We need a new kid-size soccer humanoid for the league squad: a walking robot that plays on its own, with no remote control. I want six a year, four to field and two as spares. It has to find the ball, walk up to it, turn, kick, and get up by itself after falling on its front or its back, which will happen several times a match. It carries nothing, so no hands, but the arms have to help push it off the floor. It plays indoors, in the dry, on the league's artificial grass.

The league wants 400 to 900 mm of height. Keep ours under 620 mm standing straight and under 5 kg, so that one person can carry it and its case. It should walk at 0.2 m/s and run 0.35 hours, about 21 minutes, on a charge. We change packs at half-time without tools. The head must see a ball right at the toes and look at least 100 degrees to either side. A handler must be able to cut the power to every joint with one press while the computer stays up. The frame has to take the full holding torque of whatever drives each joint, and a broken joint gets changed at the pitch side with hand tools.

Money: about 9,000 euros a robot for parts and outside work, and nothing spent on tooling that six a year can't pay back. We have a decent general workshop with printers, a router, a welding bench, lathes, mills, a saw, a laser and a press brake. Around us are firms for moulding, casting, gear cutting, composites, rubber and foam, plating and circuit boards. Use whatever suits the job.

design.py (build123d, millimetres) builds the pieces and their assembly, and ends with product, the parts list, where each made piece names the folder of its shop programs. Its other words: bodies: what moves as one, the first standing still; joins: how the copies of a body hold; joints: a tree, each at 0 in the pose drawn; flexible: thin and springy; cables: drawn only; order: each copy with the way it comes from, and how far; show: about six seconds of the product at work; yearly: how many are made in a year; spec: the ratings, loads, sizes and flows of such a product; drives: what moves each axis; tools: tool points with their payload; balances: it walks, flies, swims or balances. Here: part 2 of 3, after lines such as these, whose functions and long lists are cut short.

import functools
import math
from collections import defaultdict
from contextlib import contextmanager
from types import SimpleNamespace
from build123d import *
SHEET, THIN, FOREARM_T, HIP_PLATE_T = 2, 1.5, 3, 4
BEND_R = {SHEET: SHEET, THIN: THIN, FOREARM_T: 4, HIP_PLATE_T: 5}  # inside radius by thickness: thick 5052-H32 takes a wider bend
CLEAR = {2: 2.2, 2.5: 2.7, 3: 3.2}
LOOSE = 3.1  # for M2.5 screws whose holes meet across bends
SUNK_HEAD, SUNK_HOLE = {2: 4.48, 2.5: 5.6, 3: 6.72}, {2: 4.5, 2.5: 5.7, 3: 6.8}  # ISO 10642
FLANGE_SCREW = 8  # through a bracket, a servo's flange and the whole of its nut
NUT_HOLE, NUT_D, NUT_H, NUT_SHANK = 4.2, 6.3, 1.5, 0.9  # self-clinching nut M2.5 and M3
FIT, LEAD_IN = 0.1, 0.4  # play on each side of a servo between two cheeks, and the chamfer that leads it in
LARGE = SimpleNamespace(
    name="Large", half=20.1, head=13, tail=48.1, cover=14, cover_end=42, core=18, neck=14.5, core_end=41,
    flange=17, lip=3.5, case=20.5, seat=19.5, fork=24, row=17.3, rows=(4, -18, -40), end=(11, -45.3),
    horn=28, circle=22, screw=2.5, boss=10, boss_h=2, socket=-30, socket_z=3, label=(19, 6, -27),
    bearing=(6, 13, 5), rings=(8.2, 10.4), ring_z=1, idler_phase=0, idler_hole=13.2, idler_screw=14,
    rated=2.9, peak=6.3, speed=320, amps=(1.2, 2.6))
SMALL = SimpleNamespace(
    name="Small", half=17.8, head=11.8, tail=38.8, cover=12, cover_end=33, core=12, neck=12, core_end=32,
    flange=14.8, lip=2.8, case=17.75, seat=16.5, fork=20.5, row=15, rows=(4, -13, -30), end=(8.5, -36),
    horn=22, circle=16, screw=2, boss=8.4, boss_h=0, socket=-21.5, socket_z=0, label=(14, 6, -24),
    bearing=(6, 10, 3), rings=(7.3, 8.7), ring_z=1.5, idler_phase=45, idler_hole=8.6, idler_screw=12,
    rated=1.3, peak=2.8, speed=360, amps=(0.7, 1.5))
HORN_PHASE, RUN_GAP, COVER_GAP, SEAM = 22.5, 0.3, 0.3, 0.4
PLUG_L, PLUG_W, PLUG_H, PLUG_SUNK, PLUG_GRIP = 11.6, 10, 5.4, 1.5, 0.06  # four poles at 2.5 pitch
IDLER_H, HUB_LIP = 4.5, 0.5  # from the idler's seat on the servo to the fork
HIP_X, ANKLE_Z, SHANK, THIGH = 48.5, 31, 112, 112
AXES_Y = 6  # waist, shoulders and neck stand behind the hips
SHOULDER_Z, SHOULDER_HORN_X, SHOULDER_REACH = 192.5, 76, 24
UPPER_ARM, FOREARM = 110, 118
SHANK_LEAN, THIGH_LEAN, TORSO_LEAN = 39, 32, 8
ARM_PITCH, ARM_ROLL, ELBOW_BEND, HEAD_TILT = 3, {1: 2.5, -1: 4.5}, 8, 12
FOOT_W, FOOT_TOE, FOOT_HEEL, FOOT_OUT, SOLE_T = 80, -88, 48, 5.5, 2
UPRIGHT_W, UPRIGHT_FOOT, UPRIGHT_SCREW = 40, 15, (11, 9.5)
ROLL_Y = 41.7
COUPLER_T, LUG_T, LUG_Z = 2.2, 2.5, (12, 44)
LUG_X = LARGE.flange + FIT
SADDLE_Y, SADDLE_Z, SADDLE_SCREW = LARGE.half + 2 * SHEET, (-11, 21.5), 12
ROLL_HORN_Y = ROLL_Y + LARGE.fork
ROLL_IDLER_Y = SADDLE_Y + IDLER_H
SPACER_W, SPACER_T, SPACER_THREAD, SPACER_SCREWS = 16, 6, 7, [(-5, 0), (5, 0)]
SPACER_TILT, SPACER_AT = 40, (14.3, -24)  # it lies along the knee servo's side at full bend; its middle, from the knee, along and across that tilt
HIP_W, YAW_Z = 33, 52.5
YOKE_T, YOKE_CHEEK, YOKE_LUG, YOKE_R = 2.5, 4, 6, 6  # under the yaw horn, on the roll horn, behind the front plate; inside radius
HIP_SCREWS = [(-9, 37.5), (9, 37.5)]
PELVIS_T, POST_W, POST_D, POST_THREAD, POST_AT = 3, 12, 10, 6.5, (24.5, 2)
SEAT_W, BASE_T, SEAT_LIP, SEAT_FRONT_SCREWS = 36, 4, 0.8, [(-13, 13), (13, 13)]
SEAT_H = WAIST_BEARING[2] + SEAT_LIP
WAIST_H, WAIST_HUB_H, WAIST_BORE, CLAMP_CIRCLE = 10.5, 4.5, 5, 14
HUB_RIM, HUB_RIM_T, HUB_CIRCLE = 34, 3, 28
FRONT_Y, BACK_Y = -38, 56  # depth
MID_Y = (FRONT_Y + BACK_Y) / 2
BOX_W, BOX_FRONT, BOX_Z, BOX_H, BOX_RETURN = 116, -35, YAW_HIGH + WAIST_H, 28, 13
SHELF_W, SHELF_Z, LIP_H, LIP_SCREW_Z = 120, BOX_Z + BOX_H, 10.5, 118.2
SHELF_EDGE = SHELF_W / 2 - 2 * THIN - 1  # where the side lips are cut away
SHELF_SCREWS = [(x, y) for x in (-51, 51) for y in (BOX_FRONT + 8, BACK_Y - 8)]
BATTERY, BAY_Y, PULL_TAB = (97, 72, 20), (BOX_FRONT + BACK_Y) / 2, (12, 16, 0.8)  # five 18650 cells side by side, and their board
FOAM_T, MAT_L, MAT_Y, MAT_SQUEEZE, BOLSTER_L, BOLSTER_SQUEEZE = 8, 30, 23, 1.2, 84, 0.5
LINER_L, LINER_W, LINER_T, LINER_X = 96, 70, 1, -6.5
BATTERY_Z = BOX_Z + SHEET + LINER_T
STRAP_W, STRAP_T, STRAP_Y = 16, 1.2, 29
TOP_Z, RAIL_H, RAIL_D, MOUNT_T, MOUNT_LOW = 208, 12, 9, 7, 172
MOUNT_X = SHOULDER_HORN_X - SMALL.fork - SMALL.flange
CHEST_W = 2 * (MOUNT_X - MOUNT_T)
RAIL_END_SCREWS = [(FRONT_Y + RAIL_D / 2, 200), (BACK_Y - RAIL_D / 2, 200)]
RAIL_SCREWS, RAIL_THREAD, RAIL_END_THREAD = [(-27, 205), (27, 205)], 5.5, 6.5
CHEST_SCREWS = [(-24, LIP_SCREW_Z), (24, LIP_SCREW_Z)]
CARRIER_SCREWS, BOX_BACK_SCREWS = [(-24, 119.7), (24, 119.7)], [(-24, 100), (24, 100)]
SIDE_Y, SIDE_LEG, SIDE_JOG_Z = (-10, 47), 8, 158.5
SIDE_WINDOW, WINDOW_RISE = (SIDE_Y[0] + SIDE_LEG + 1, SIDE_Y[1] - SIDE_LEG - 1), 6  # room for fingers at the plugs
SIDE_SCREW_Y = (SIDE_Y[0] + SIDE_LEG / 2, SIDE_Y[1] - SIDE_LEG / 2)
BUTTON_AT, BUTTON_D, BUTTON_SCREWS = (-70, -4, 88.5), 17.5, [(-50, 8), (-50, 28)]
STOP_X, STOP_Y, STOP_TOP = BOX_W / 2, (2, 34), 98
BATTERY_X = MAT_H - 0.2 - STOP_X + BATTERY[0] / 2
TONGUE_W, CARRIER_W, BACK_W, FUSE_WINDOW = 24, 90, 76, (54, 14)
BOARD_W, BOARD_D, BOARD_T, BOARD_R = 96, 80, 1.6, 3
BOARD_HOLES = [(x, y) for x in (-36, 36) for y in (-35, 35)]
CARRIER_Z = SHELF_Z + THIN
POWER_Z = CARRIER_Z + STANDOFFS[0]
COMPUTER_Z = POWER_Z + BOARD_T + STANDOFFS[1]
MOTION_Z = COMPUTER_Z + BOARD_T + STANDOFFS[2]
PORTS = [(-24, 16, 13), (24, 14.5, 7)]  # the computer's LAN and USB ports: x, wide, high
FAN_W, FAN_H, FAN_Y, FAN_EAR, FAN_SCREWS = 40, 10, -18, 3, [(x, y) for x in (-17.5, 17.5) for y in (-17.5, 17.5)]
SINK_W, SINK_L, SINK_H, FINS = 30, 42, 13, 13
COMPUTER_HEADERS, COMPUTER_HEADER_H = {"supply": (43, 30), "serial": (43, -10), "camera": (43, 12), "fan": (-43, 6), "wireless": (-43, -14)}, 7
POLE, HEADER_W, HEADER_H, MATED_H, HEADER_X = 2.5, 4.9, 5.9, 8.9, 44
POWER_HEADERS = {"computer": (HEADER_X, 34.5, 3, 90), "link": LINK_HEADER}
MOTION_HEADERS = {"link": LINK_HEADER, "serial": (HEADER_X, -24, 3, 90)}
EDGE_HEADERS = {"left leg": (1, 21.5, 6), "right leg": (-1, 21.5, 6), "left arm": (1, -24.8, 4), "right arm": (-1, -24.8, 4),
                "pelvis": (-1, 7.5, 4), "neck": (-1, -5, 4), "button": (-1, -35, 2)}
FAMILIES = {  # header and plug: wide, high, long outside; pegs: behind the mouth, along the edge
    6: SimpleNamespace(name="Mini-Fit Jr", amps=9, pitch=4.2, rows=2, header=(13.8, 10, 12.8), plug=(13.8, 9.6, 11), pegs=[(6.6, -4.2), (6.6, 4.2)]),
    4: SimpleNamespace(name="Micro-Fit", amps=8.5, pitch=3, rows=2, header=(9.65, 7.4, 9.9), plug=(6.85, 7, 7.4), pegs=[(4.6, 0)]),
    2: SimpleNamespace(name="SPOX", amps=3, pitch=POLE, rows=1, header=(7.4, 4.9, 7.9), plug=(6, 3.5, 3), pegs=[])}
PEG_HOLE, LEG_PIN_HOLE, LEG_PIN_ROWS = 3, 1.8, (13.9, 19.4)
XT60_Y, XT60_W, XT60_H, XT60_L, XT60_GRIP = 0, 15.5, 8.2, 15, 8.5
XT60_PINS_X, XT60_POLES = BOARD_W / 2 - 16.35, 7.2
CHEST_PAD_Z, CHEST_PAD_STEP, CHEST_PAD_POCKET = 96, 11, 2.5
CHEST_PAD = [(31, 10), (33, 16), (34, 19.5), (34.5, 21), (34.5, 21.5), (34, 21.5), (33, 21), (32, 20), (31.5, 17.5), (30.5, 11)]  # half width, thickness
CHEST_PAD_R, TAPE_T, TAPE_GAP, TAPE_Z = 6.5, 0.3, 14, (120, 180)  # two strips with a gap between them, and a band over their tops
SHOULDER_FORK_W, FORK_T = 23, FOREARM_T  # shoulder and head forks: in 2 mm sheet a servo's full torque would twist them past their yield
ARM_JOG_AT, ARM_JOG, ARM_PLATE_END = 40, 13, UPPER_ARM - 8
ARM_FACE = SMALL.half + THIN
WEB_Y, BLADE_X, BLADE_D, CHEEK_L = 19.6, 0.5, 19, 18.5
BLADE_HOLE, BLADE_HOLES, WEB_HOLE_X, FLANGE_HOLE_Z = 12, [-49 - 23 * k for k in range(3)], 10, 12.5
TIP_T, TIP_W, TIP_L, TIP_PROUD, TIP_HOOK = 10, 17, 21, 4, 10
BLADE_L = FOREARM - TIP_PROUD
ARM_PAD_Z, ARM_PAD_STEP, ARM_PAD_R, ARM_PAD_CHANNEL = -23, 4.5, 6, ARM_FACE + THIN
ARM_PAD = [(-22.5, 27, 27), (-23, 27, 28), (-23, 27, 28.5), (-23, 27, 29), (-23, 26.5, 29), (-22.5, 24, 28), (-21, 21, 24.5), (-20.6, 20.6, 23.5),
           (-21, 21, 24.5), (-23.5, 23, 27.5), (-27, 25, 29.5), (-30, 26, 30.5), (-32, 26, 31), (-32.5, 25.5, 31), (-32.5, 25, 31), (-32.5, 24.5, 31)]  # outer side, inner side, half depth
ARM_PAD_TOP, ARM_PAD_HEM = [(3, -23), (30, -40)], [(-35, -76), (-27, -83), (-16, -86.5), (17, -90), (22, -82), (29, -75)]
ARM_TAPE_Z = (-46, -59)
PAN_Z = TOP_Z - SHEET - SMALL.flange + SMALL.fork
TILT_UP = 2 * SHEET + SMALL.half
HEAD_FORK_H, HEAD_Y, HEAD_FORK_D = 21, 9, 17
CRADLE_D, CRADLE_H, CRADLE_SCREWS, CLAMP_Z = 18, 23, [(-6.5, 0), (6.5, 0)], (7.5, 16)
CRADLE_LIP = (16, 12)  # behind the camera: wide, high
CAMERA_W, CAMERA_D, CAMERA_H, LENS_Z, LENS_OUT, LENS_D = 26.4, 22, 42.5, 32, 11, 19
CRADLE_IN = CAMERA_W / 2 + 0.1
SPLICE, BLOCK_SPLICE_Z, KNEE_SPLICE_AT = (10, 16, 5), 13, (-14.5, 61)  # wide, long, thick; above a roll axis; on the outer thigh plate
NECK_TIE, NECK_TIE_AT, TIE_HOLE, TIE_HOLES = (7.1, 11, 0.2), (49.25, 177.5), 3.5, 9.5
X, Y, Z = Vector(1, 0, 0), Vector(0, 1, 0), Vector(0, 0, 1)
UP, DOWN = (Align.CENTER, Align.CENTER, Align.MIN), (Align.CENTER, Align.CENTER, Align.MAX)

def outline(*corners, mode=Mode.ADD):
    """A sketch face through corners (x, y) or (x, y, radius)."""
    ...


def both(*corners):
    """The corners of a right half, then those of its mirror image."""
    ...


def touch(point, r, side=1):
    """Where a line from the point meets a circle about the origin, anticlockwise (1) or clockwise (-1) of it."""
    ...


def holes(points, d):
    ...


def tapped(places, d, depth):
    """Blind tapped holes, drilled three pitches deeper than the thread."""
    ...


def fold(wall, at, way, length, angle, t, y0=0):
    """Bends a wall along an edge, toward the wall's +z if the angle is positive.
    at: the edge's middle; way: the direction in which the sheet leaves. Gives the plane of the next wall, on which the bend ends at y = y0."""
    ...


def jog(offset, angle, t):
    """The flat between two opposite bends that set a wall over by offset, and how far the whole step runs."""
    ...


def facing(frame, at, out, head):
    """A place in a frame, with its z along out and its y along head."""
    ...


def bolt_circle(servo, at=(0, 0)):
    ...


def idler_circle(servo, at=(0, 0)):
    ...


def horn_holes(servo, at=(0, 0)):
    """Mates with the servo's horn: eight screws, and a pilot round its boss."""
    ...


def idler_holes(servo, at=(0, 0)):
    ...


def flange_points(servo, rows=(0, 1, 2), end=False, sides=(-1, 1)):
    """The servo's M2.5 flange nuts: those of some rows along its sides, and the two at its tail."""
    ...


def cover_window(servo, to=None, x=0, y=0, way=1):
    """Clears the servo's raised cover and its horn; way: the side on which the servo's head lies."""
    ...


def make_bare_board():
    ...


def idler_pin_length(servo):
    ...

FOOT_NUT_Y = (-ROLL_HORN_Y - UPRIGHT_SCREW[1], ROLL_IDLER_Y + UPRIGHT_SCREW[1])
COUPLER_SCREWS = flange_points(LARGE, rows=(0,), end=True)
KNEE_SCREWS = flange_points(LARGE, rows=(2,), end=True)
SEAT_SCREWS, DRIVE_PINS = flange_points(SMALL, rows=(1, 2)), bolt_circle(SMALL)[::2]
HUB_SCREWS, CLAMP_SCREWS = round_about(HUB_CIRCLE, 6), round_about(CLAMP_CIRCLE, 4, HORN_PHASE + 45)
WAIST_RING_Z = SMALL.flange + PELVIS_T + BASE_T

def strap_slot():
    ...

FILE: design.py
def make_button_bracket():
    """Screwed under the battery box's floor: the pack's end stop, with a lug for the power button; z = 0 is the outer face, x points backward."""
    t, (x, y, z) = SHEET, BUTTON_AT
    front, low, middle, length = y + 2 * t, BOX_Z + t, sum(STOP_Y) / 2, STOP_Y[1] - STOP_Y[0]
    with BuildPart() as bracket:
        with BuildSketch():
            outline((front, low + 1), (STOP_Y[0], low + 1), (STOP_Y[0], low), (STOP_Y[1], low), (STOP_Y[1], STOP_TOP, 3), (front, STOP_TOP))
        extrude(amount=t)
        with BuildSketch(fold(Plane.XY, (middle, low), (0, -1), length, 90, t, t - STOP_X)):
            outline(*both((length / 2, t - STOP_X), (length / 2, BUTTON_SCREWS[0][0] + 5, 2)))
            holes([(b - middle, a) for a, b in BUTTON_SCREWS], NUT_HOLE)
        extrude(amount=t)
        root, high, level = x + STOP_X + 2 * t, STOP_TOP - low - 1, (STOP_TOP + low + 1) / 2
        with BuildSketch(fold(Plane.XY, (front, level), (-1, 0), high, -90, t, root)):
            with Locations((z - level, 0)):
                outline((-8.5, root, 4), (STOP_TOP - z, root), (8.5, 8.5, 8), (-8.5, 8.5, 8))
                holes([(0, 0)], 12.2)
        extrude(amount=t)
    return bracket.part


def make_shelf():
    """A tray on the battery box, open at the back for the board carrier, whose tongue enters a slot at the front.
    Its side lips are cut away under the plugs, and its floor under the battery plug, so that fingers pinch them"""
    t = THIN
    half, front, top = SHELF_W / 2 - 2 * t, FRONT_Y + 2 * t, SHELF_Z + LIP_H
    root, slot = SHELF_Z + 2 * t, TONGUE_W / 2 + 0.2
    with BuildPart() as shelf:
        with BuildSketch():
            outline(*both((half, front), (half, BACK_Y)))
            holes(both((half, front)), 2 * t)
            holes(SHELF_SCREWS, LOOSE)
            holes([(0, AXES_Y)], HUB_RIM + 2)  # lets a driver reach the waist's screws
            holes([(x, y) for x in (-32, 32) for y in (-12, 30)], 20)
            strap_slot()
            for k in (1, -1):
                outline((k * SHELF_EDGE, SIDE_WINDOW[0]), (k * SHELF_W, SIDE_WINDOW[0]), (k * SHELF_W, SIDE_WINDOW[1]), (k * SHELF_EDGE, SIDE_WINDOW[1]), mode=Mode.SUBTRACT)
            notch = 2 * (MID_Y + XT60_Y) - SIDE_WINDOW[0] - 1
            outline((BOARD_W / 2 - 1, SIDE_WINDOW[0], 3), (SHELF_W, SIDE_WINDOW[0]), (SHELF_W, notch), (BOARD_W / 2 - 1, notch, 3), mode=Mode.SUBTRACT)
        extrude(amount=t)
        for k in (1, -1):
            lip = fold(Plane.XY, (k * (half - t + slot) / 2, front), (0, -1), half - t - slot, 90, t, root)
        with BuildSketch(lip):
            with Locations((-(half - t + slot) / 2, 0)):
                outline(*both((slot, root + 0.3), (slot, root), (SHELF_W / 2 + SHEET, root, 2), (SHELF_W / 2 + SHEET, top - 1, 1),
                              (CHEST_W / 2, top - 1), (CHEST_W / 2 - 1, top)))
                holes(CHEST_SCREWS, NUT_HOLE)
        extrude(amount=t)
        for (start, end), y in zip(((front + t, SIDE_WINDOW[0]), (SIDE_WINDOW[1], BACK_Y)), SIDE_SCREW_Y):
            length, middle = end - start, (start + end) / 2
            for k in (1, -1):
                with BuildSketch(fold(Plane.XY, (k * half, middle), (k, 0), length, 90, t, root)):
                    outline(*both((length / 2, root), (length / 2, top, 2)))
                    holes([(k * (middle - y), LIP_SCREW_Z)], NUT_HOLE)
                extrude(amount=t)
    return shelf.part


def make_board_carrier():
    """Slides out backward with the whole stack of boards"""
    t, half, lip = THIN, CARRIER_W / 2, CHEST_W / 2 - 2
    front, rear = FRONT_Y + 2 * t + 0.5, BACK_Y - 2 * t
    with BuildPart() as carrier:
        with BuildSketch():
            outline(*both((TONGUE_W / 2, FRONT_Y + 0.2, 1.5), (TONGUE_W / 2, front), (half, front, 3), (half, rear - 2, 3),
                          (lip + 2, rear - 2), (lip, rear - 2), (lip, rear)))
            holes([(x, y + MID_Y) for x, y in BOARD_HOLES], NUT_HOLE)
            with Locations((-19, MID_Y), (19, MID_Y)):
                RectangleRounded(28, 56, 8, mode=Mode.SUBTRACT)
        extrude(amount=t)
        with BuildSketch(fold(Plane.XY, (0, rear), (0, 1), 2 * lip, 90, t, CARRIER_Z + 2 * t)):
            outline(*both((lip, CARRIER_Z + 2 * t), (lip, CARRIER_SCREWS[0][1] + 4, 2)))
            holes(CARRIER_SCREWS, NUT_HOLE)
        extrude(amount=t)
    return carrier.part


def make_power_board():
    with BuildPart() as board:
        add(make_bare_board())
        with Locations(*[(XT60_PINS_X, XT60_Y + k * XT60_POLES / 2) for k in (1, -1)]):
            Hole(2.7 / 2)
        with Locations(*[(s * (BOARD_W / 2 - back), y + along) for s, y, poles in EDGE_HEADERS.values() for back, along in FAMILIES[poles].pegs]):
            Hole(PEG_HOLE / 2)
        with Locations(*[(s * (BOARD_W / 2 - back), y + k * FAMILIES[6].pitch) for s, y, poles in EDGE_HEADERS.values() if poles == 6 for back in LEG_PIN_ROWS for k in (-1, 0, 1)]):
            Hole(LEG_PIN_HOLE / 2)
    return board.part


def make_motion_board():
    return make_bare_board()


SHOULDER_SCREWS, MOUNT_SCREWS = flange_points(SMALL, rows=(0, 2)), flange_points(SMALL, end=True, sides=(-1,))


def make_left_torso_side():
    """From the shoulder servo's outer flange (x up, y forward), stepping in and down to the shelf on two legs."""
    t, (front, rear) = SHEET, (AXES_Y - y for y in SIDE_Y)
    depth, low = front - rear, SIDE_JOG_Z - SHOULDER_Z
    flat, run = jog(SHOULDER_HORN_X - SMALL.fork + SMALL.flange - SHELF_W / 2, 45, t)
    with BuildPart() as side:
        with BuildSketch():
            outline((low, rear), (SMALL.half + 0.4, rear, 9), (SMALL.half + 0.4, front, 9), (low, front))
            cover_window(SMALL)
            holes(SHOULDER_SCREWS, CLEAR[2.5])
            holes([(low + 10, (front + rear) / 2 + k * 17) for k in (-1, 0, 1)], 10)
        extrude(amount=t)
        slope = fold(Plane.XY, (low, (front + rear) / 2), (-1, 0), depth, -45, t)
        with BuildSketch(slope):
            outline(*both((depth / 2, 0), (depth / 2, flat), (depth / 2 - SIDE_LEG, flat), (depth / 2 - SIDE_LEG, flat - WINDOW_RISE, 5)))
        extrude(amount=t)
        knee, foot = run - SIDE_JOG_Z, -LIP_SCREW_Z + 4.5
        for k in (1, -1):
            with BuildSketch(fold(slope, (k * (depth - SIDE_LEG) / 2, flat), (0, 1), SIDE_LEG, 45, t, knee)):
                outline(*both((SIDE_LEG / 2, knee), (SIDE_LEG / 2, foot, 2)))
                holes([(0, -LIP_SCREW_Z)], LOOSE)
            extrude(amount=t)
    return side.part


def make_right_torso_side():
    with BuildPart() as side:
        add(mirror(make_left_torso_side(), Plane.YZ, mode=Mode.PRIVATE))
    return side.part


def make_shoulder_mount():
    """Frames the shoulder servo's inner cover (x up, y forward), and is a cheek of the chest."""
    top, low = TOP_Z - SHOULDER_Z, MOUNT_LOW - SHOULDER_Z
    front, rear = AXES_Y - FRONT_Y + SHEET, AXES_Y - BACK_Y - SHEET
    with BuildPart() as mount:
        with BuildSketch():
            outline((low, rear, 4), (top, rear, 1), (top, front, 1), (low, front, 4))
            cover_window(SMALL)
            holes(MOUNT_SCREWS, CLEAR[2.5])
            holes([(z - SHOULDER_Z, AXES_Y - y) for y, z in RAIL_END_SCREWS], CLEAR[3])
            holes([(-4, 27)], 20)
            holes([(NECK_TIE_AT[1] - SHOULDER_Z, AXES_Y - NECK_TIE_AT[0] + k * TIE_HOLES / 2) for k in (1, -1)], TIE_HOLE)  # for a cable tie
        extrude(amount=MOUNT_T)
    return mount.part


def make_top_frame():
    """A deck for the neck servo between a front and a rear rail; z = 0 is its top."""
    half = CHEST_W / 2
    with BuildPart() as frame:
        with BuildSketch():
            outline(*both((half, FRONT_Y), (half, BACK_Y)))
            cover_window(SMALL, None, 0, AXES_Y, -1)
            holes([(x, AXES_Y - y) for x, y in SHOULDER_SCREWS], CLEAR[2.5])
        extrude(amount=-SHEET)
        with BuildSketch():
            with Locations((0, FRONT_Y + RAIL_D / 2), (0, BACK_Y - RAIL_D / 2)):
                Rectangle(CHEST_W, RAIL_D)
        extrude(amount=-RAIL_H)
        tapped([Plane((k * half, y, z - TOP_Z), z_dir=X * k) for y, z in RAIL_END_SCREWS for k in (1, -1)], 3, RAIL_END_THREAD)
        tapped([Plane((x, y, z - TOP_Z), z_dir=Y * k) for x, z in RAIL_SCREWS for y, k in ((FRONT_Y, -1), (BACK_Y, 1))], 2.5, RAIL_THREAD)
    return frame.part


def make_chest_plate():
    with BuildPart() as plate:
        with BuildSketch():
            outline(*both((CHEST_W / 2 - 0.2, SHELF_Z + 1, 3), (CHEST_W / 2 - 0.2, TOP_Z, 1)))
            holes(RAIL_SCREWS, CLEAR[2.5])
            holes(CHEST_SCREWS, LOOSE)
            holes([(x, z) for x in (-14, 14) for z in (138, 160, 182)], 16)
        extrude(amount=SHEET)
    return plate.part


def make_back_plate():
    """Holds the board carrier in, opens the leg fuses, the computer's ports and the debug header to the outside, and lets the blower's air out"""
    half, shoulder = CHEST_W / 2 - 0.2, MOUNT_LOW - 2
    with BuildPart() as plate:
        with BuildSketch():
            outline(*both((BACK_W / 2, BOX_BACK_SCREWS[0][1] - 5, 3), (BACK_W / 2, shoulder, 3), (half, shoulder, 1), (half, TOP_Z, 1)))
            holes(RAIL_SCREWS, CLEAR[2.5])
            holes(CARRIER_SCREWS + BOX_BACK_SCREWS, LOOSE)
            for x, w, h in PORTS:
                with Locations((-x, COMPUTER_Z + BOARD_T + h / 2)):
                    RectangleRounded(w + 2, h + 2, 1, mode=Mode.SUBTRACT)
            with Locations((0, MOTION_Z + 3.5)):
                RectangleRounded(18, 7, 1, mode=Mode.SUBTRACT)
            with Locations((0, POWER_Z + 3.5 + FUSE_WINDOW[1] / 2)):
                RectangleRounded(*FUSE_WINDOW, 2, mode=Mode.SUBTRACT)
            with Locations((0, COMPUTER_Z + BOARD_T + SINK_H / 2)):
                with GridLocations(7, 1, 4, 1):
                    RectangleRounded(5, SINK_H - 0.5, 1, mode=Mode.SUBTRACT)
            with Locations((0, 186)):
                with GridLocations(8, 1, 7, 1):
                    SlotOverall(14, 4, rotation=90, mode=Mode.SUBTRACT)
        extrude(amount=SHEET)
    return plate.part


def chest_shape(grow=0):
    with BuildPart() as shape:
        for k, (half, thick) in enumerate(CHEST_PAD):
            with BuildSketch(Plane.XZ.offset(-CHEST_PAD_Z - k * CHEST_PAD_STEP)):
                outline(*both((half + grow, 0), (half + grow, thick + grow, CHEST_PAD_R + grow)))
        loft()
    return shape.part


def make_chest_pad():
    """Flat at the back (z = 0), y up."""
    with BuildPart() as pad:
        add(chest_shape())
        with Locations(*CHEST_SCREWS):  # room for the heads of the chest plate's screws
            Cylinder(4, CHEST_PAD_POCKET, align=UP, mode=Mode.SUBTRACT)
    return pad.part


def make_chest_tape():
    """The pad's skin of cloth tape, its strips and its band as one"""
    low, band = TAPE_Z
    with BuildPart() as tape:
        add(chest_shape(TAPE_T))
        with Locations((0, (low + band) / 2)):
            Box(TAPE_GAP, band - low, 60, mode=Mode.SUBTRACT)
        add(chest_shape(2 * TAPE_T).split(Plane.XZ.offset(-band), Keep.BOTTOM))
        split(bisect_by=Plane.XZ.offset(-low), keep=Keep.BOTTOM)
        add(chest_shape(), mode=Mode.SUBTRACT)
    return tape.part


# ---------------------------------------------------------------- arm

def make_shoulder_fork():
    t, bend, half = FORK_T, BEND_R[FORK_T], SHOULDER_FORK_W / 2
    root = bend + t - SHOULDER_REACH
    with BuildPart() as fork:
        with BuildSketch():
            Rectangle(2 * (SMALL.fork - bend), SHOULDER_FORK_W)
            horn_holes(SMALL)
        extrude(amount=t)
        for k, pattern in ((1, horn_holes), (-1, idler_holes)):
            with BuildSketch(fold(Plane.XY, (k * (SMALL.fork - bend), 0), (k, 0), SHOULDER_FORK_W, 90, t, root)):
                outline(*both((half, root), (half, 6.5, 2), (half - 6, 12.5, 2)))
                pattern(SMALL)
            extrude(amount=t)
    return fork.part


def make_arm_plate():
    """On the roll servo's flange, stepping out to pass the elbow servo, which its two wings hold."""
    t, s = THIN, SMALL
    half, web = s.flange + t, s.flange + FIT - t
    flat, run = jog(ARM_FACE - s.flange, ARM_JOG, t)
    top, wing = ARM_JOG_AT + run, ARM_JOG_AT + run + 5
    with BuildPart() as plate:
        with BuildSketch():
            outline(*both((half, -ARM_JOG_AT), (s.half + 0.2, s.rows[2] - 4, 3), (s.half + 0.2, s.rows[0] + 3, 2)))
            cover_window(s, to=20)
            holes(flange_points(s, end=True), CLEAR[2.5])
        extrude(amount=t)
        slope = fold(Plane.XY, (0, -ARM_JOG_AT), (0, -1), 2 * half, ARM_JOG, t)
        with BuildSketch(slope):
            outline(*both((half, 0), (half, flat)))
            holes([(0, flat / 2)], 13)
        extrude(amount=t)
        face = fold(slope, (0, flat), (0, 1), 2 * half, -ARM_JOG, t, top)
        with BuildSketch(face):
            outline(*both((half, top), (half, wing - 2), (web - 1, wing - 2, 0.9), (web - 1, wing, 0.9), (web, wing), (web, ARM_PLATE_END)))
            holes([(0, 73)], 13)
            with Locations((0, UPPER_ARM + s.socket)):  # window for the elbow's plug
                RectangleRounded(PLUG_W + 1, PLUG_L + 1, 1, mode=Mode.SUBTRACT)
        extrude(amount=t)
        length, middle = ARM_PLATE_END - wing, (ARM_PLATE_END + wing) / 2
        for k in (1, -1):
            with BuildSketch(fold(face, (k * web, middle), (k, 0), length, -90, t, -s.half)):
                outline(*both((length / 2, -s.half), (length / 2, -s.cover - COVER_GAP, 1.5)))
                holes([(k * (middle - UPPER_ARM - y), -s.row) for y in s.rows[1:]], CLEAR[2.5])
            extrude(amount=t)
    return plate.part


def make_left_forearm():
    """The web lies behind the elbow (z = 0 is its back, y up, x outward); the outer flange runs to the tip."""
    t, r = FOREARM_T, SHOULDER_FORK_W / 2
    half, axis, edge = SMALL.fork - BEND_R[t], WEB_Y + t, BEND_R[t] + t
    with BuildPart() as arm:
        with BuildSketch():
            outline((half, 2), (half, 2 - BLADE_L), (half - 2, -BLADE_L), (BLADE_X + 4, -BLADE_L, 3), (BLADE_X, 4 - BLADE_L, 3), (BLADE_X, -36, 6),
                    (-half, -CHEEK_L), (-half, 2))
            holes([(WEB_HOLE_X, y) for y in BLADE_HOLES], BLADE_HOLE)
        extrude(amount=t)
        length = BLADE_L
        with BuildSketch(fold(Plane.XY, (half, 2 - length / 2), (1, 0), length, 90, t, edge - axis)):
            with Locations((2 - length / 2, 0)):
                Circle(r)
                outline((-2, edge - axis), (length - 2, edge - axis), (length - 2, BLADE_D - axis, 4), (32, BLADE_D - axis, 20),
                        touch((32, BLADE_D - axis), r), touch((-2, edge + 2 - axis), r, -1), (-2, edge + 2 - axis))
                holes([(-y, FLANGE_HOLE_Z - axis) for y in BLADE_HOLES], 9)
                holes(idler_circle(SMALL), CLEAR[2])
                holes([(0, 0)], SMALL.idler_hole)
        extrude(amount=t)
        with BuildSketch(fold(Plane.XY, (-half, 1 - CHEEK_L / 2), (-1, 0), CHEEK_L + 2, 90, t, edge - axis)):
            with Locations((CHEEK_L / 2 - 1, 0)):
                Circle(r)
                outline((-CHEEK_L, edge - axis), (2, edge - axis), (2, edge + 2 - axis), touch((2, edge + 2 - axis), r), touch((-CHEEK_L, edge + 2 - axis), r, -1),
                        (-CHEEK_L, edge + 2 - axis))
                holes(bolt_circle(SMALL), CLEAR[2])
                holes([(0, 0)], SMALL.boss + 0.2)
        extrude(amount=t)
    return arm.part


def make_right_forearm():
    with BuildPart() as arm:
        add(mirror(make_left_forearm(), Plane.YZ, mode=Mode.PRIVATE))
    return arm.part


def make_arm_tip():
    """A rubber block inside the forearm's flange (x backward, y up), hooked round the end of the web, so that it meets the floor at any lean."""
    inner, web = WEB_Y - BEND_R[FOREARM_T], WEB_Y + FOREARM_T
    with BuildPart() as tip:
        with BuildSketch():
            outline((inner - TIP_W, 0, 6), (web + TIP_PROUD, 0, 5), (web + TIP_PROUD, TIP_HOOK, 2), (web, TIP_HOOK), (web, TIP_PROUD), (inner, TIP_PROUD),
                    (inner, TIP_L, 2), (inner - TIP_W, TIP_L, 2))
        extrude(amount=TIP_T)
    return tip.part


@functools.cache
def make_front_arm_pad():
    """Half of the wrap round the right upper arm: z = 0 is the joint between the halves, y up, x inward."""
    with BuildPart() as pad:
        for k, (outer, inner, deep) in enumerate(ARM_PAD):
            with BuildSketch(Plane.XZ.offset(k * ARM_PAD_STEP - ARM_PAD_Z)):
                outline((outer, 0), (inner, 0), (inner, deep, ARM_PAD_R), (outer, deep, ARM_PAD_R))
        loft()
        with BuildSketch():
            outline((ARM_PAD_TOP[0][0], 0), *ARM_PAD_TOP, (ARM_PAD_TOP[1][0], 0))
            outline((ARM_PAD_HEM[0][0], -UPPER_ARM), *ARM_PAD_HEM, (ARM_PAD_HEM[-1][0], -UPPER_ARM))
        extrude(amount=40, mode=Mode.SUBTRACT)
        Box(2 * (SMALL.half + 0.8), 2 * UPPER_ARM, ARM_PAD_CHANNEL, align=UP, mode=Mode.SUBTRACT)
    return pad.part


def make_arm_tape():
    """Cloth tape round the waist of both halves."""
    with BuildPart() as tape:
        for grow, mode in ((TAPE_T, Mode.ADD), (0, Mode.SUBTRACT)):
            for k, (outer, inner, deep) in enumerate(ARM_PAD):
                with BuildSketch(Plane.XZ.offset(k * ARM_PAD_STEP - ARM_PAD_Z)):
                    outline(*[(x, side * (deep + grow), ARM_PAD_R + grow) for x, side in ((outer - grow, -1), (inner + grow, -1), (inner + grow, 1), (outer - grow, 1))])
            loft(mode=mode)
        for z, keep in zip(ARM_TAPE_Z, (Keep.TOP, Keep.BOTTOM)):
            split(bisect_by=Plane.XZ.offset(-z), keep=keep)
    return tape.part


def make_rear_arm_pad():
    with BuildPart() as pad:
        add(mirror(make_front_arm_pad(), Plane.YZ, mode=Mode.PRIVATE))
    return pad.part


# ---------------------------------------------------------------- neck and head

def make_neck_bracket():
    """On the pan horn (y forward); its wings hold the tilt servo by the lower row of its flanges."""
    t, s = SHEET, SMALL
    front, rear, half = s.head, s.rows[2] - 4, s.flange + FIT - t
    with BuildPart() as bracket:
        with BuildSketch():
            outline(*both((half, rear), (half, front)))
            horn_holes(s)
            holes([(0, -22)], 12)
        extrude(amount=t)
        for k in (1, -1):
            with BuildSketch(fold(Plane.XY, (k * half, (front + rear) / 2), (k, 0), front - rear, 90, t, 2 * t)):
                outline(*both(((front - rear) / 2, 2 * t), ((front - rear) / 2, TILT_UP - s.cover - COVER_GAP, 1.5)))
                holes([(k * ((front + rear) / 2 - y), TILT_UP - s.row) for y in s.rows], CLEAR[2.5])
            extrude(amount=t)
    return bracket.part


def make_head_fork():
    """Its bridge (y forward) stands ahead of the tilt axis, so that the head can look up."""
    t, bend, r, half = FORK_T, BEND_R[FORK_T], SHOULDER_FORK_W / 2, HEAD_FORK_D / 2
    with BuildPart() as fork:
        with BuildSketch():
            Rectangle(2 * (SMALL.fork - bend), HEAD_FORK_D)
            holes(CRADLE_SCREWS, NUT_HOLE)
        extrude(amount=t)
        for k, pattern in ((1, horn_holes), (-1, idler_holes)):
            root = bend - HEAD_FORK_H
            ahead, behind = (-k * (HEAD_Y + half), root + 2), (-k * (HEAD_Y - half), root + 2)
            wall = fold(Plane.XY, (k * (SMALL.fork - bend), 0), (k, 0), HEAD_FORK_D, -90, t, root)
            with BuildSketch(Plane(wall.origin + wall.x_dir * k * HEAD_Y, wall.x_dir, wall.z_dir)):
                Circle(r)
                outline((ahead[0], root), ahead, touch(ahead, r, -k), touch(behind, r, k), behind, (behind[0], root))
                pattern(SMALL)
            extrude(amount=t)
    return fork.part


def make_camera_cradle():
    """The camera sits flat on its floor and against its rear lip, and four screws clamp its sides."""
    t, (wide, high) = SHEET, CRADLE_LIP
    with BuildPart() as cradle:
        with BuildSketch():
            Rectangle(2 * (CRADLE_IN - t), CRADLE_D)
        extrude(amount=t)
        with Locations(*[(x, y, t) for x, y in CRADLE_SCREWS]):
            CounterSinkHole(LOOSE / 2, SUNK_HOLE[2.5] / 2, t, 90)
        for k in (1, -1):
            with BuildSketch(fold(Plane.XY, (k * (CRADLE_IN - t), 0), (k, 0), CRADLE_D, 90, t, 2 * t)):
                outline(*both((CRADLE_D / 2, 2 * t), (CRADLE_D / 2, CRADLE_H, 2)))
                holes([(0, z) for z in CLAMP_Z], 2)  # tapped M2 for the clamp screws
            extrude(amount=t)
        with BuildSketch(fold(Plane.XY, (0, -CRADLE_D / 2), (0, -1), wide, 90, t, 2 * t)):
            outline(*both((wide / 2, 2 * t), (wide / 2, high, 2)))
        extrude(amount=t)
    return cradle.part


# ---------------------------------------------------------------- putting it together

PLACES, BODIES = defaultdict(list), defaultdict(list, pelvis=[])
JOINS, JOINTS, DRIVES, STEPS, SERVOS, SPLICES = [], [], [], [[]], {}, {}
SIDES = {1: "left", -1: "right"}
TURNED = Rot(0, 180, 0)

ANKLE = Pos(0, 0, ANKLE_Z)
SHANK_AT = ANKLE * Rot(SHANK_LEAN, 0, 0) * Pos(0, 0, SHANK)
THIGH_AT = SHANK_AT * Rot(-SHANK_LEAN - THIGH_LEAN, 0, 0)
TRUNK = THIGH_AT * Pos(0, 0, THIGH) * Rot(THIGH_LEAN + TORSO_LEAN, 0, 0)
SHOULDER = TRUNK * Pos(0, AXES_Y, SHOULDER_Z) * Rot(-ARM_PITCH, 0, 0)
ARM = {s: SHOULDER * Pos(s * (SHOULDER_HORN_X + SHOULDER_REACH), 0, 0) * Rot(0, -s * ARM_ROLL[s], 0) for s in SIDES}
ELBOW = {s: ARM[s] * Pos(0, 0, -UPPER_ARM) * Rot(-ELBOW_BEND, 0, 0) for s in SIDES}
NECK = TRUNK * Pos(0, AXES_Y, PAN_Z)
HEAD = NECK * Pos(0, 0, TILT_UP) * Rot(HEAD_TILT, 0, 0)
CRADLE = facing(HEAD, (0, -HEAD_Y, HEAD_FORK_H + FORK_T), Z, -Y)
STACK = TRUNK * Pos(0, MID_Y, 0)
XT60 = facing(STACK, (BOARD_W / 2, XT60_Y, POWER_Z + BOARD_T + XT60_H / 2), X, Z)
BATTERY_AT = TRUNK * Pos(BATTERY_X, BAY_Y, BATTERY_Z)
FAN = STACK * Pos(0, FAN_Y, COMPUTER_Z + BOARD_T)
CAMERA = CRADLE * Pos(0, 0, SHEET)


def point(frame, at=(0, 0, 0)):
    return [round(v, 4) for v in (frame * Pos(at)).position]


def toward(frame, way=Z):
    return [round(v, 6) for v in (frame * Pos(way)).position - frame.position]


def copy_of(piece, body, place):
    PLACES[piece].append(place)
    BODIES[body].append(f"{piece}-{len(PLACES[piece])}")
    return BODIES[body][-1]


def step(copies, way, travel=80):
    STEPS[-1].append({"put": copies, "from": way, "travel": travel} if STEPS[-1] else {"put": copies})
    return copies


def put(piece, body, place, way=Z, travel=80):
    """One copy, which comes from the side way of its own frame."""
    return step([copy_of(piece, body, place)], toward(place, way), travel)[0]


@contextmanager
def group(name, frame, way=Z, travel=120):
    """What is put inside is built aside first, and comes as one from the side way of the frame."""
    STEPS.append([])
    yield
    steps = STEPS.pop()
    STEPS[-1].append({"group": name, "steps": steps})
    brought = {"from": toward(frame, way), "travel": travel} if any("put" in s for s in STEPS[-1]) else {}
    STEPS[-1].append({"put": ["@" + name], **brought})


def screws(d, length, body, face, points, kind="Screw"):
    return step([copy_of(f"{kind} M{d:g}x{length}", body, face * Pos(*p)) for p in points], toward(face), length + 20)


def sunk_screws(d, length, body, face, points):
    screws(d, length, body, face * Pos(0, 0, (SUNK_HEAD[d] - SUNK_HOLE[d]) / 2), points, "Countersunk screw")


def clinch(sheet, body, face, points, d=2.5):
    for nut in step([copy_of(f"Clinch nut M{d:g}", body, face * Pos(*p)) for p in points], toward(face), 8):
        JOINS.append([nut, sheet, "press"])


def wrap(piece, body, place, *holders):
    """A tie or strap, drawn tight round the wires or the piece that it holds."""
    tie = copy_of(piece, body, place)
    STEPS[-1].append({"put": [tie], "in_place": "tied"})
    JOINS.extend([tie, holder, "tie"] for holder in holders)


def tape(piece, body, place, *pads):
    copy = copy_of(piece, body, place)
    STEPS[-1].append({"put": [copy], "in_place": "wound"})
    JOINS.extend([copy, pad, "glue"] for pad in pads)


def splice(name, body, place, host):
    SPLICES[name] = (body, place)
    JOINS.append([put("Splice", body, place, travel=20), host, "glue"])


def idler_pin(s, seat, body, screw=None):
    put(f"{s.name} idler pin", body, seat, travel=20)
    screws(3, screw or s.idler_screw, body, seat * Pos(0, 0, idler_pin_length(s)), [(0, 0)])


def servo(s, name, case, horn, body, moves, plugs):
    """A servo with its plugs; gives its case. The horn's frame is the case's, turned with the link that it moves."""
    unit = step([copy_of(f"{s.name} servo", body, case), copy_of(f"{s.name} horn", moves, horn)], toward(case))
    DRIVES.append({"joint": name, "by": unit, "rated": s.rated, "peak": s.peak, "speed": s.speed})
    SERVOS[name] = (s, body, case)
    for k in plugs:
        JOINS.append([put("Bus plug", body, facing(case, (k * s.neck, s.socket, s.socket_z), X * k, Y), travel=20), unit[0], "press"])
    return unit[0]


def screw_length(s, t):
    """The shortest that enters a horn or an idler hub by one and a half diameters."""
    return min(length for length in (5, 6, 8) if length >= t + 1.5 * s.screw)


def bolt_horn(s, horn, body, t=SHEET):
    screws(s.screw, screw_length(s, t), body, horn * Pos(0, 0, s.fork + t), bolt_circle(s))

def idler(s, name, seat, body, moves, t=SHEET):
    """Hub and bearing go on their cheek on the bench. The hub's screws are tightened last, when the pin has centred it."""
    with group(f"{name} idler", seat, -Z, 10):
        hub = put(f"{s.name} idler hub", moves, seat * Pos(0, 0, s.ring_z - HUB_LIP))
        rings = [copy_of(f"{s.name} bearing {ring} ring", on, seat * Pos(0, 0, s.ring_z)) for ring, on in (("outer", moves), ("inner", body))]
        JOINS.append([step(rings, toward(seat), 20)[0], hub, "press"])
    screws(s.screw, screw_length(s, t), moves, seat * Pos(0, 0, IDLER_H + t), idler_circle(s))


def back(s, horn):
    return horn * TURNED * Pos(0, 0, s.fork - IDLER_H)


def joint(name, on, moves, frame, axis, limits, posed=0):
    """limits count from the upright pose; posed is the angle in the crouch. The controller keeps them, and keeps the limbs apart"""
    JOINTS.append({"name": name, "type": "hinge", "on": on, "moves": moves, "at": point(frame), "axis": toward(frame, axis), "range": [v - posed for v in limits]})


def block(body, frame, side, pitch_horn, pitched, rolled):
    """The two servos of a hip or ankle. Gives the roll horn's frame and the roll idler's seat."""
    roll, pitch = facing(frame, (0, -ROLL_Y, 0), -Y, -Z), facing(frame, (0, 0, 0), X * -side, -Z)
    seat, coupler = facing(frame, (0, SADDLE_Y, 0), Y, Z), roll * TURNED * Pos(0, 0, LARGE.flange)
    case = servo(LARGE, f"{body} roll", roll, roll, body, rolled, (side,))
    splice(body, body, facing(frame, (side * LARGE.core, -ROLL_Y, BLOCK_SPLICE_Z), X * side, Z), case)
    put("Coupler", body, coupler)
    screws(2.5, FLANGE_SCREW, body, coupler * Pos(0, 0, COUPLER_T), COUPLER_SCREWS)
    with group(f"{body} pitch servo", frame, Y):
        servo(LARGE, f"{body} pitch", pitch, pitch_horn, body, pitched, (side,))
    with group(f"{body} saddle", frame, Y):
        clinch(put("Saddle", body, seat * TURNED), body, seat * TURNED * Pos(0, 0, SHEET), [(0, 0)], 3)
    for k in (1, -1):
        screws(2.5, FLANGE_SCREW, body, facing(frame, (k * (LUG_X + LUG_T), 0, 0), X * k, -Z), flange_points(LARGE, (1, 2), sides=(k,)))
        screws(2.5, FLANGE_SCREW, body, facing(frame, (k * (LUG_X + SHEET), 0, 0), X * k, -Z), flange_points(LARGE, (0, 1), sides=(-k,)))
    return roll, seat


def leg(s):
    fork, hip, thigh, shank, ankle, foot = (f"{SIDES[s]} {link}" for link in ("hip fork", "hip", "thigh", "shank", "ankle", "foot"))
    at_ankle, at_shank, at_thigh, at_hip = (Pos(s * HIP_X, 0, 0) * f for f in (ANKLE, SHANK_AT, THIGH_AT, TRUNK))
    ankle_horn, knee_horn = (facing(at_shank, (0, 0, z), X * -s, -Z) for z in (-SHANK, 0))
    hip_horn, knee = facing(at_thigh, (0, 0, THIGH), X * -s, Z), facing(at_thigh, (0, 0, 0), X * -s, -Z)
    yaw = facing(at_hip, (0, 0, YAW_Z), -Z, -Y)
    put("Hip yoke", fork, facing(at_hip, (0, 0, 0), X, Z), -Y)
    sunk_screws(2, 6, fork, yaw * Pos(0, 0, SMALL.fork + YOKE_T), bolt_circle(SMALL))
    with group(f"{SIDES[s]} leg", at_hip, -Y, 200):
        roll, seat = block(ankle, at_ankle, s, ankle_horn, shank, foot)
        put("Front upright", foot, facing(at_ankle, (0, -ROLL_HORN_Y, 0), -Y, Z))
        bolt_horn(LARGE, roll, foot)
        with group(f"{foot} rear upright", seat):
            put("Rear upright", foot, facing(at_ankle, (0, ROLL_IDLER_Y, 0), Y, Z))
            idler(LARGE, f"{ankle} roll", seat, ankle, foot)
        idler_pin(LARGE, seat, ankle, SADDLE_SCREW)
        tray_at = Pos(s * (HIP_X + FOOT_OUT), 0, SOLE_T)
        nuts = [(k * UPRIGHT_SCREW[0] - s * FOOT_OUT, y) for k in (1, -1) for y in FOOT_NUT_Y]
        with group(f"{foot} tray", tray_at, -Z):
            tray = put("Foot tray", foot, tray_at)
            clinch(tray, foot, tray_at * TURNED, [(-x, y) for x, y in nuts])
            JOINS.append([put("Sole", foot, tray_at * Pos(0, 0, -SOLE_T), -Z), tray, "glue"])
        screws(2.5, 5, foot, tray_at * Pos(0, 0, THIN + SHEET), nuts)

        plate = {k: facing(at_shank, (k * (LARGE.fork + SHEET / 2) - SHEET / 2, 0, 0), X, Z) for k in SIDES}
        spacer = {k: facing(at_shank * Rot(-SPACER_TILT, 0, 0), (0, *SPACER_AT), X * k, Z) for k in SIDES}
        put("Inner shank plate", shank, plate[-s], Z * -s)
        bolt_horn(LARGE, ankle_horn, shank)
        with group(f"{thigh} servo", at_thigh, X * s):
            servo(LARGE, f"{SIDES[s]} knee", knee, knee_horn, thigh, shank, (-s,))
        bolt_horn(LARGE, knee_horn, shank)
        put("Shank spacer", shank, spacer[s])
        seats = {ankle: back(LARGE, ankle_horn), thigh: back(LARGE, knee_horn)}
        with group(f"{shank} outer plate", at_shank, X * s):
            put("Outer shank plate", shank, plate[s])
            for body, at in seats.items():
                idler(LARGE, f"{body} end of {shank}", at, body, shank)
        for body, at in seats.items():
            idler_pin(LARGE, at, body)
        for k in SIDES:
            screws(3, 8, shank, spacer[k] * Pos(0, 0, LARGE.fork + SHEET), SPACER_SCREWS)

        for which, cheek in (("Inner", knee), ("Outer", knee * TURNED)):
            if which == "Outer":
                with group(f"{hip} block", at_hip, X * s):
                    roll, seat = block(hip, at_hip * Rot(180, 0, 0), s, hip_horn, thigh, fork)
                bolt_horn(LARGE, hip_horn, thigh)
            put("Knee block", thigh, cheek * Pos(0, 0, LARGE.flange))
            if which == "Outer":
                with group(f"{thigh} outer plate", cheek):
                    outer = put("Outer thigh plate", thigh, cheek * Pos(0, 0, LARGE.fork))
                    idler(LARGE, f"{hip} pitch", back(LARGE, hip_horn), hip, thigh)
                idler_pin(LARGE, back(LARGE, hip_horn), hip)
            else:
                put("Inner thigh plate", thigh, cheek * Pos(0, 0, LARGE.fork))
            screws(2.5, 16, thigh, cheek * Pos(0, 0, LARGE.fork + SHEET), KNEE_SCREWS)
        splice(thigh, thigh, facing(at_thigh, (s * (LARGE.fork + SHEET), *KNEE_SPLICE_AT), X * s, Z), outer)
    bolt_horn(LARGE, roll, fork, YOKE_CHEEK)
    front = facing(at_hip, (0, -ROLL_IDLER_Y, 0), -Y, Z)
    with group(f"{fork} front plate", front):
        put("Hip front plate", fork, front)
        idler(LARGE, f"{hip} roll", seat, hip, fork, HIP_PLATE_T)
        idler(SMALL, f"{hip} yaw", back(SMALL, yaw), "pelvis", fork, HIP_PLATE_T)
    idler_pin(LARGE, seat, hip, SADDLE_SCREW)
    idler_pin(SMALL, back(SMALL, yaw), "pelvis")
    screws(2.5, 8, fork, front * Pos(0, 0, HIP_PLATE_T), HIP_SCREWS)

    joint(f"{hip} yaw", "pelvis", fork, at_hip, Z * s, (-45, 45))
    joint(f"{hip} roll", fork, hip, at_hip, Y * -s, (-15, 45))
    joint(f"{hip} pitch", hip, thigh, at_hip, -X, (-30, 130), THIGH_LEAN + TORSO_LEAN)  # at 125, in a squat, the arms reach the floor
    joint(f"{SIDES[s]} knee", thigh, shank, at_thigh, X, (0, 130), THIGH_LEAN + SHANK_LEAN)
    joint(f"{ankle} pitch", shank, ankle, at_ankle, -X, (-70, 80), SHANK_LEAN)  # at 80, rising from its back, it has its weight 40 ahead of the heels
    joint(f"{ankle} roll", ankle, foot, at_ankle, Y * -s, (-35, 35))


def pelvis():
    level, waist = TRUNK * Pos(0, 0, YAW_Z), facing(TRUNK, (0, AXES_Y, YAW_Z), Z, -Y)
    top = SMALL.flange + PELVIS_T
    put("Pelvis plate", "pelvis", level * Pos(0, 0, -top))
    with group("waist servo", level):
        case = servo(SMALL, "waist", waist, waist, "pelvis", "torso", (-1,))
        splice("pelvis", "pelvis", facing(waist, (0, -SMALL.core_end, 0), -Y, -X), case)
        step([copy_of("Drive pin", "torso", waist * Pos(x, y, SMALL.fork)) for x, y in DRIVE_PINS], toward(waist), 20)
    for s, side in SIDES.items():
        yaw = facing(level, (s * HIP_X, 0, 0), -Z, -Y)
        with group(f"{side} hip yaw servo", level):
            servo(SMALL, f"{side} hip yaw", yaw, yaw, "pelvis", f"{side} hip fork", (-s,))
        put("Pelvis post", "pelvis", level * Pos(s * POST_AT[0], POST_AT[1], 0))
    put("Pelvis plate", "pelvis", level * Pos(0, 0, SMALL.flange))
    for face, rows in ((level, ()), (level * TURNED, (0, 2))):
        yaws = [(s * HIP_X + x, -y) for s in SIDES for x, y in flange_points(SMALL, (0, 2))]
        screws(2.5, FLANGE_SCREW, "pelvis", face * Pos(0, 0, top), yaws + [(x, AXES_Y - y) for x, y in flange_points(SMALL, rows)] + both(POST_AT))
    ring, base, flange = (waist * Pos(0, 0, z) for z in (WAIST_RING_Z, top, SMALL.fork + WAIST_H))
    with group("waist bearing", waist):  # it goes on and comes off as one, by four screws, with no fitting
        with group("waist races", waist):
            hub = put("Waist hub", "torso", waist * Pos(0, 0, SMALL.fork + RUN_GAP))
            outer, inner = step([copy_of("Waist bearing outer ring", "pelvis", ring), copy_of("Waist bearing inner ring", "torso", ring)], toward(waist), 20)
        JOINS.extend([[hub, inner, "press"], [outer, put("Waist seat", "pelvis", ring), "press"]])
        put("Waist base", "pelvis", base, -Z)
        screws(2, 8, "pelvis", base * TURNED, SEAT_FRONT_SCREWS)
        put("Waist flange", "torso", flange)
        sunk_screws(3, 10, "torso", flange, CLAMP_SCREWS)
    screws(2.5, 20, "pelvis", ring * Pos(0, 0, SEAT_H), SEAT_SCREWS)
    joint("waist", "pelvis", "torso", waist, Z, (-45, 45))


def level(z):
    return TRUNK * Pos(0, 0, z)


def wall(y, out):
    """An upright face of the torso; on one that looks backward, x runs the other way."""
    return facing(TRUNK, (0, y, 0), Y * out, Z)


def header_at(z, x, y, poles, turn):
    return STACK * Pos(x, y, z + BOARD_T) * Rot(0, 0, turn)


def edge_at(name):
    s, y, _ = EDGE_HEADERS[name]
    return facing(STACK, (s * BOARD_W / 2, y, POWER_Z + BOARD_T), X * s, Z)


def headers(board, z, table):
    for row in table.values():
        header = put(f"Header {row[2]}-pole", "torso", header_at(z, *row), travel=20)
        JOINS.extend([[header, board, "solder"], [put(f"Header plug {row[2]}-pole", "torso", header_at(z, *row), travel=20), header, "press"]])


def torso():
    body = "torso"
    button = facing(TRUNK, BUTTON_AT, -Y, Z)
    with group("battery box", TRUNK):
        box = put("Battery box", body, level(BOX_Z))
        clinch(box, body, wall(BACK_Y - SHEET, -1), BOX_BACK_SCREWS)
        clinch(box, body, level(SHELF_Z - SHEET) * TURNED, SHELF_SCREWS)
        with group("power button", TRUNK, -X):
            bracket = put("Button bracket", body, facing(TRUNK, (-STOP_X - SHEET, 0, 0), X, Z))
            clinch(bracket, body, level(BOX_Z - SHEET) * TURNED, [(-x, y) for x, y in BUTTON_SCREWS])
            step([copy_of("Button", body, button), copy_of("Button cap", body, button)], toward(button), 40)
            put("Button nut", body, button * Pos(0, 0, -SHEET - 3), -Z, 30)
        sunk_screws(2.5, 6, body, level(BOX_Z + SHEET), BUTTON_SCREWS)
    sunk_screws(2.5, 5, body, level(BOX_Z + SHEET) * Pos(0, AXES_Y, 0), HUB_SCREWS)
    floor = level(BOX_Z + SHEET) * Pos(0, BAY_Y, 0)
    JOINS.append([put("Battery liner", body, floor * Pos(LINER_X, 0, 0), X, 130), box, "glue"])
    for k, turn in ((1, 0), (-1, 180)):
        JOINS.append([put("Battery bolster", body, floor * Rot(0, 0, turn) * Pos(0, SHEET - (BACK_Y - BOX_FRONT) / 2, SHEET), X * k, 130), box, "glue"])
    JOINS.append([put("Battery mat", body, facing(TRUNK, (-STOP_X, sum(STOP_Y) / 2, STOP_TOP - FOAM_T), Z, X)), bracket, "glue"])
    with group("shelf", TRUNK):
        shelf = put("Shelf", body, level(SHELF_Z))
        for k in (1, -1):
            JOINS.append([put("Battery mat", body, facing(TRUNK, (0, AXES_Y + k * MAT_Y - FOAM_T / 2, SHELF_Z), Y, -Z), Y), shelf, "glue"])
        clinch(shelf, body, wall(FRONT_Y + THIN, 1), CHEST_SCREWS)
        for s in SIDES:
            clinch(shelf, body, facing(TRUNK, (s * (SHELF_W / 2 - THIN), 0, 0), X * -s, Z), [(-s * y, LIP_SCREW_Z) for y in SIDE_SCREW_Y])
    screws(2.5, 5, body, level(SHELF_Z + THIN), SHELF_SCREWS)

    for s, side in SIDES.items():
        case, horn = (facing(f, (s * (SHOULDER_HORN_X - SMALL.fork), 0, 0), X * s, -Y) for f in (TRUNK * Pos(0, AXES_Y, SHOULDER_Z), SHOULDER))
        with group(f"{side} torso side", case):
            host = servo(SMALL, f"{side} shoulder pitch", case, horn, body, f"{side} shoulder", (-s,))
            splice(f"{side} arm", body, facing(case, (0, -SMALL.core_end, 0), -Y, X * s), host)
            put("Shoulder mount", body, facing(TRUNK, (s * (MOUNT_X - MOUNT_T / 2) - MOUNT_T / 2, AXES_Y, SHOULDER_Z), X, -Y), Z * -s)
            screws(2.5, 12, body, case * TURNED * Pos(0, 0, SMALL.flange + MOUNT_T), [(-s * x, y) for x, y in MOUNT_SCREWS])
            put(f"{side.capitalize()} torso side", body, case * Pos(0, 0, SMALL.flange))
            screws(2.5, FLANGE_SCREW, body, case * Pos(0, 0, SMALL.flange + SHEET), SHOULDER_SCREWS)
        screws(2.5, 6, body, facing(TRUNK, (s * (SHELF_W / 2 + SHEET), 0, 0), X * s, Z), [(s * y, LIP_SCREW_Z) for y in SIDE_SCREW_Y])
    pan = facing(NECK, (0, 0, -SMALL.fork), Z, -Y)
    with group("top frame", TRUNK):
        servo(SMALL, "neck pan", pan, pan, body, "neck", (1, -1))
        put("Top frame", body, level(TOP_Z))
        screws(2.5, FLANGE_SCREW, body, pan * Pos(0, 0, SMALL.flange + SHEET), SHOULDER_SCREWS)
    for s in SIDES:
        screws(3, 12, body, facing(TRUNK, (s * MOUNT_X, 0, 0), X * s, Z), [(s * y, z) for y, z in RAIL_END_SCREWS])

    posts = lambda piece, z: step([copy_of(piece, body, STACK * Pos(x, y, z)) for x, y in BOARD_HOLES], toward(TRUNK, Z * (1 if z > CARRIER_Z else -1)), 30)
    with group("board stack", TRUNK, Y, 150):
        carrier = put("Board carrier", body, level(CARRIER_Z))
        clinch(carrier, body, wall(BACK_Y - THIN, -1), CARRIER_SCREWS)
        JOINS.extend([post, carrier, "press"] for post in posts("Clinch standoff", CARRIER_Z))
        with group("power board", TRUNK):
            board = put("Power board", body, STACK * Pos(0, 0, POWER_Z))
            socket = put("Battery socket", body, XT60, Y)
            JOINS.append([socket, board, "solder"])
            headers(board, POWER_Z, POWER_HEADERS)
            edges = {name: put(f"Header {row[2]}-pole", body, edge_at(name), Y, 20) for name, row in EDGE_HEADERS.items()}
            JOINS.extend([header, board, "solder"] for header in edges.values())
        posts("Long standoff", POWER_Z + BOARD_T)
        put("Computer", body, STACK * Pos(0, 0, COMPUTER_Z))
        put("Fan", body, FAN)
        screws(2, 6, body, FAN * Pos(0, 0, FAN_EAR), FAN_SCREWS)
        posts("Short standoff", COMPUTER_Z + BOARD_T)
        with group("motion board", TRUNK):
            headers(put("Motion board", body, STACK * Pos(0, 0, MOTION_Z)), MOTION_Z, MOTION_HEADERS)
        screws(3, 6, body, STACK * Pos(0, 0, MOTION_Z + BOARD_T), BOARD_HOLES)
    put("Back plate", body, wall(BACK_Y, 1))
    screws(2.5, 6, body, wall(BACK_Y + SHEET, 1), RAIL_SCREWS + CARRIER_SCREWS + BOX_BACK_SCREWS)
    chest = put("Chest plate", body, wall(FRONT_Y, -1))
    screws(2.5, 6, body, wall(FRONT_Y - SHEET, -1), RAIL_SCREWS + CHEST_SCREWS)
    pad = put("Chest pad", body, wall(FRONT_Y - SHEET, -1))
    JOINS.append([pad, chest, "glue"])
    tape("Chest tape", body, wall(FRONT_Y - SHEET, -1), pad)
    for name, header in edges.items():  # the limbs are plugged in from outside, with the stack in place
        JOINS.append([put(f"Header plug {EDGE_HEADERS[name][2]}-pole", body, edge_at(name), travel=30), header, "press"])
    put("Battery", body, BATTERY_AT, X, 130)
    wrap("Battery strap", body, wall(STRAP_Y, -1), box)
    JOINS.append([put("Battery plug", body, XT60, travel=30), socket, "press"])


def arm(s):
    side = SIDES[s]
    shoulder, upper, fore = f"{side} shoulder", f"{side} upper arm", f"{side} forearm"
    pitch = facing(SHOULDER, (s * (SHOULDER_HORN_X - SMALL.fork), 0, 0), X * s, Z * -s)
    roll = facing(SHOULDER, (s * (SHOULDER_HORN_X + SHOULDER_REACH), 0, 0), -Y, Z)
    elbow, hinge = facing(ARM[s], (0, 0, -UPPER_ARM), X * -s, -Z), facing(ELBOW[s], (0, 0, 0), X * -s, -Z)
    with group(f"{shoulder} fork", pitch):
        put("Shoulder fork", shoulder, pitch * Pos(0, 0, SMALL.fork))
        idler(SMALL, f"{shoulder} roll", back(SMALL, roll), upper, shoulder, FORK_T)
    bolt_horn(SMALL, pitch, shoulder, FORK_T)
    with group(f"{side} arm", pitch):
        servo(SMALL, f"{shoulder} roll", facing(ARM[s], (0, 0, 0), -Y, Z), roll, upper, shoulder, (1, -1))
        plates = {}
        for k in (-1, 1):
            face = facing(ARM[s], (0, k * SMALL.flange, 0), Y * k, Z)
            if k > 0:
                with group(f"{side} elbow servo", face):
                    servo(SMALL, f"{side} elbow", elbow, hinge, upper, fore, (-s,))
            plates[k] = put("Arm plate", upper, face)
            screws(2.5, FLANGE_SCREW, upper, face * Pos(0, 0, THIN), flange_points(SMALL, end=True, sides=(-k * s,)))
        for face in (elbow, elbow * TURNED):
            screws(2.5, FLANGE_SCREW, upper, face * Pos(0, 0, SMALL.flange + FIT + THIN), flange_points(SMALL, (1, 2)))
        with group(f"{fore} with tip", ELBOW[s], -Z):
            blade = put(f"{side.capitalize()} forearm", fore, facing(ELBOW[s], (0, WEB_Y + FOREARM_T, 0), -Y, Z))
            JOINS.append([put("Arm tip", fore, facing(ELBOW[s], (s * (SMALL.fork - TIP_T / 2) - TIP_T / 2, 0, -FOREARM), X, Z), -Y), blade, "glue"])
            idler(SMALL, f"{side} elbow", back(SMALL, hinge), upper, fore, FOREARM_T)
        bolt_horn(SMALL, hinge, fore, FOREARM_T)
        idler_pin(SMALL, back(SMALL, hinge), upper)
        if s < 0:
            pads = {k: put(f"{which} arm pad", upper, facing(ARM[s], (0, 0, 0), Y * k, Z)) for k, which in ((-1, "Front"), (1, "Rear"))}
            JOINS.extend([pads[k], plates[k], "glue"] for k in pads)
            tape("Arm tape", upper, facing(ARM[s], (0, 0, 0), -Y, Z), *pads.values())
    bolt_horn(SMALL, roll, shoulder, FORK_T)
    idler_pin(SMALL, back(SMALL, roll), upper)
    joint(f"{shoulder} pitch", "torso", shoulder, SHOULDER, -X, (-140, 140), ARM_PITCH)
    joint(f"{shoulder} roll", shoulder, upper, ARM[s], Y * -s, (-10, 110), ARM_ROLL[s])
    joint(f"{side} elbow", upper, fore, ELBOW[s], -X, (0, 135), ELBOW_BEND)


def head():
    pan, tilt, horn = facing(NECK, (0, 0, -SMALL.fork), Z, -Y), facing(NECK, (0, 0, TILT_UP), -X, -Y), facing(HEAD, (0, 0, 0), -X, Z)
    put("Neck bracket", "neck", pan * Pos(0, 0, SMALL.fork))
    bolt_horn(SMALL, pan, "neck")
    with group("neck tilt servo", NECK):
        servo(SMALL, "neck tilt", tilt, horn, "neck", "head", (-1,))
    screws(2.5, FLANGE_SCREW, "neck", tilt * Pos(0, 0, SMALL.flange + FIT + SHEET), flange_points(SMALL, sides=(1,)))
    screws(2.5, FLANGE_SCREW, "neck", tilt * TURNED * Pos(0, 0, SMALL.flange + FIT + SHEET), flange_points(SMALL, sides=(-1,)))
    with group("head", CRADLE):
        clinch(put("Head fork", "head", CRADLE * Pos(0, 0, -FORK_T)), "head", CRADLE * TURNED * Pos(0, 0, FORK_T), CRADLE_SCREWS)
        idler(SMALL, "neck tilt", back(SMALL, horn), "neck", "head", FORK_T)
        put("Camera cradle", "head", CRADLE)
        sunk_screws(2.5, 8, "head", CAMERA, CRADLE_SCREWS)
        lens = facing(CAMERA, (0, CAMERA_D / 2 + LENS_OUT - 3, LENS_Z), Y, Z)
        step([copy_of("Camera", "head", CAMERA), copy_of("Lens ring", "head", lens), copy_of("Lens", "head", lens)], toward(CAMERA))
        for k in SIDES:
            screws(2, 6, "head", facing(CRADLE, (k * (CAMERA_W / 2 + 6), 0, 0), X * k, Z), [(0, z) for z in CLAMP_Z])
    bolt_horn(SMALL, horn, "head", FORK_T)
    idler_pin(SMALL, back(SMALL, horn), "neck")
    joint("neck pan", "torso", "neck", NECK, Z, (-120, 120))
    joint("neck tilt", "neck", "head", HEAD, X, (-30, 75), HEAD_TILT)


pelvis()
leg(1)
leg(-1)
torso()
arm(1)
arm(-1)
head()


# ---------------------------------------------------------------- wiring

CABLES = []


def lead(body, frame, at, way, row, pitch=POLE, rows=1):
    """Where wires leave a plug: the middle of their rows, and their direction."""
    return SimpleNamespace(body=body, at=Vector(point(frame, at)), way=Vector(toward(frame, way)), row=Vector(toward(frame, row)), pitch=pitch, rows=rows)


def servo_lead(name, k, way, shift=0):
    """From the plug on side k of a servo; way is an axis of the case, and X points away from it."""
    s, body, case = SERVOS[name]
    middle, half = Vector(k * (s.neck + PLUG_H / 2), s.socket + shift, s.socket_z), (k * (PLUG_H / 2 - 0.5), PLUG_L / 2, PLUG_W / 2)
    return lead(body, case, middle + Vector(*(a * b for a, b in zip(way, half))), X * k if way.X else way, Y if way.Z else Z)


def board_lead(name, z=POWER_Z, table=POWER_HEADERS):
    return lead("torso", header_at(z, *table[name]), (0, 0, MATED_H), Z, X)


def edge_lead(name):
    f = FAMILIES[EDGE_HEADERS[name][2]]
    return lead("torso", edge_at(name), (0, f.header[1] / 2, f.plug[2]), Z, X, f.pitch, f.rows)


def splice_lead(name, end, across=0):
    """A bundle that leaves one end of a splice, so far beside its middle."""
    body, place = SPLICES[name]
    return lead(body, place, (across, end * SPLICE[1] / 2, SPLICE[2] / 2), Y * end, X, None, 2)


def computer_lead(name):
    x, y = COMPUTER_HEADERS[name]
    out = X * math.copysign(1, x)
    return lead("torso", STACK, Vector(x, y, COMPUTER_Z + BOARD_T + COMPUTER_HEADER_H / 2) + out * 3, out, Y)
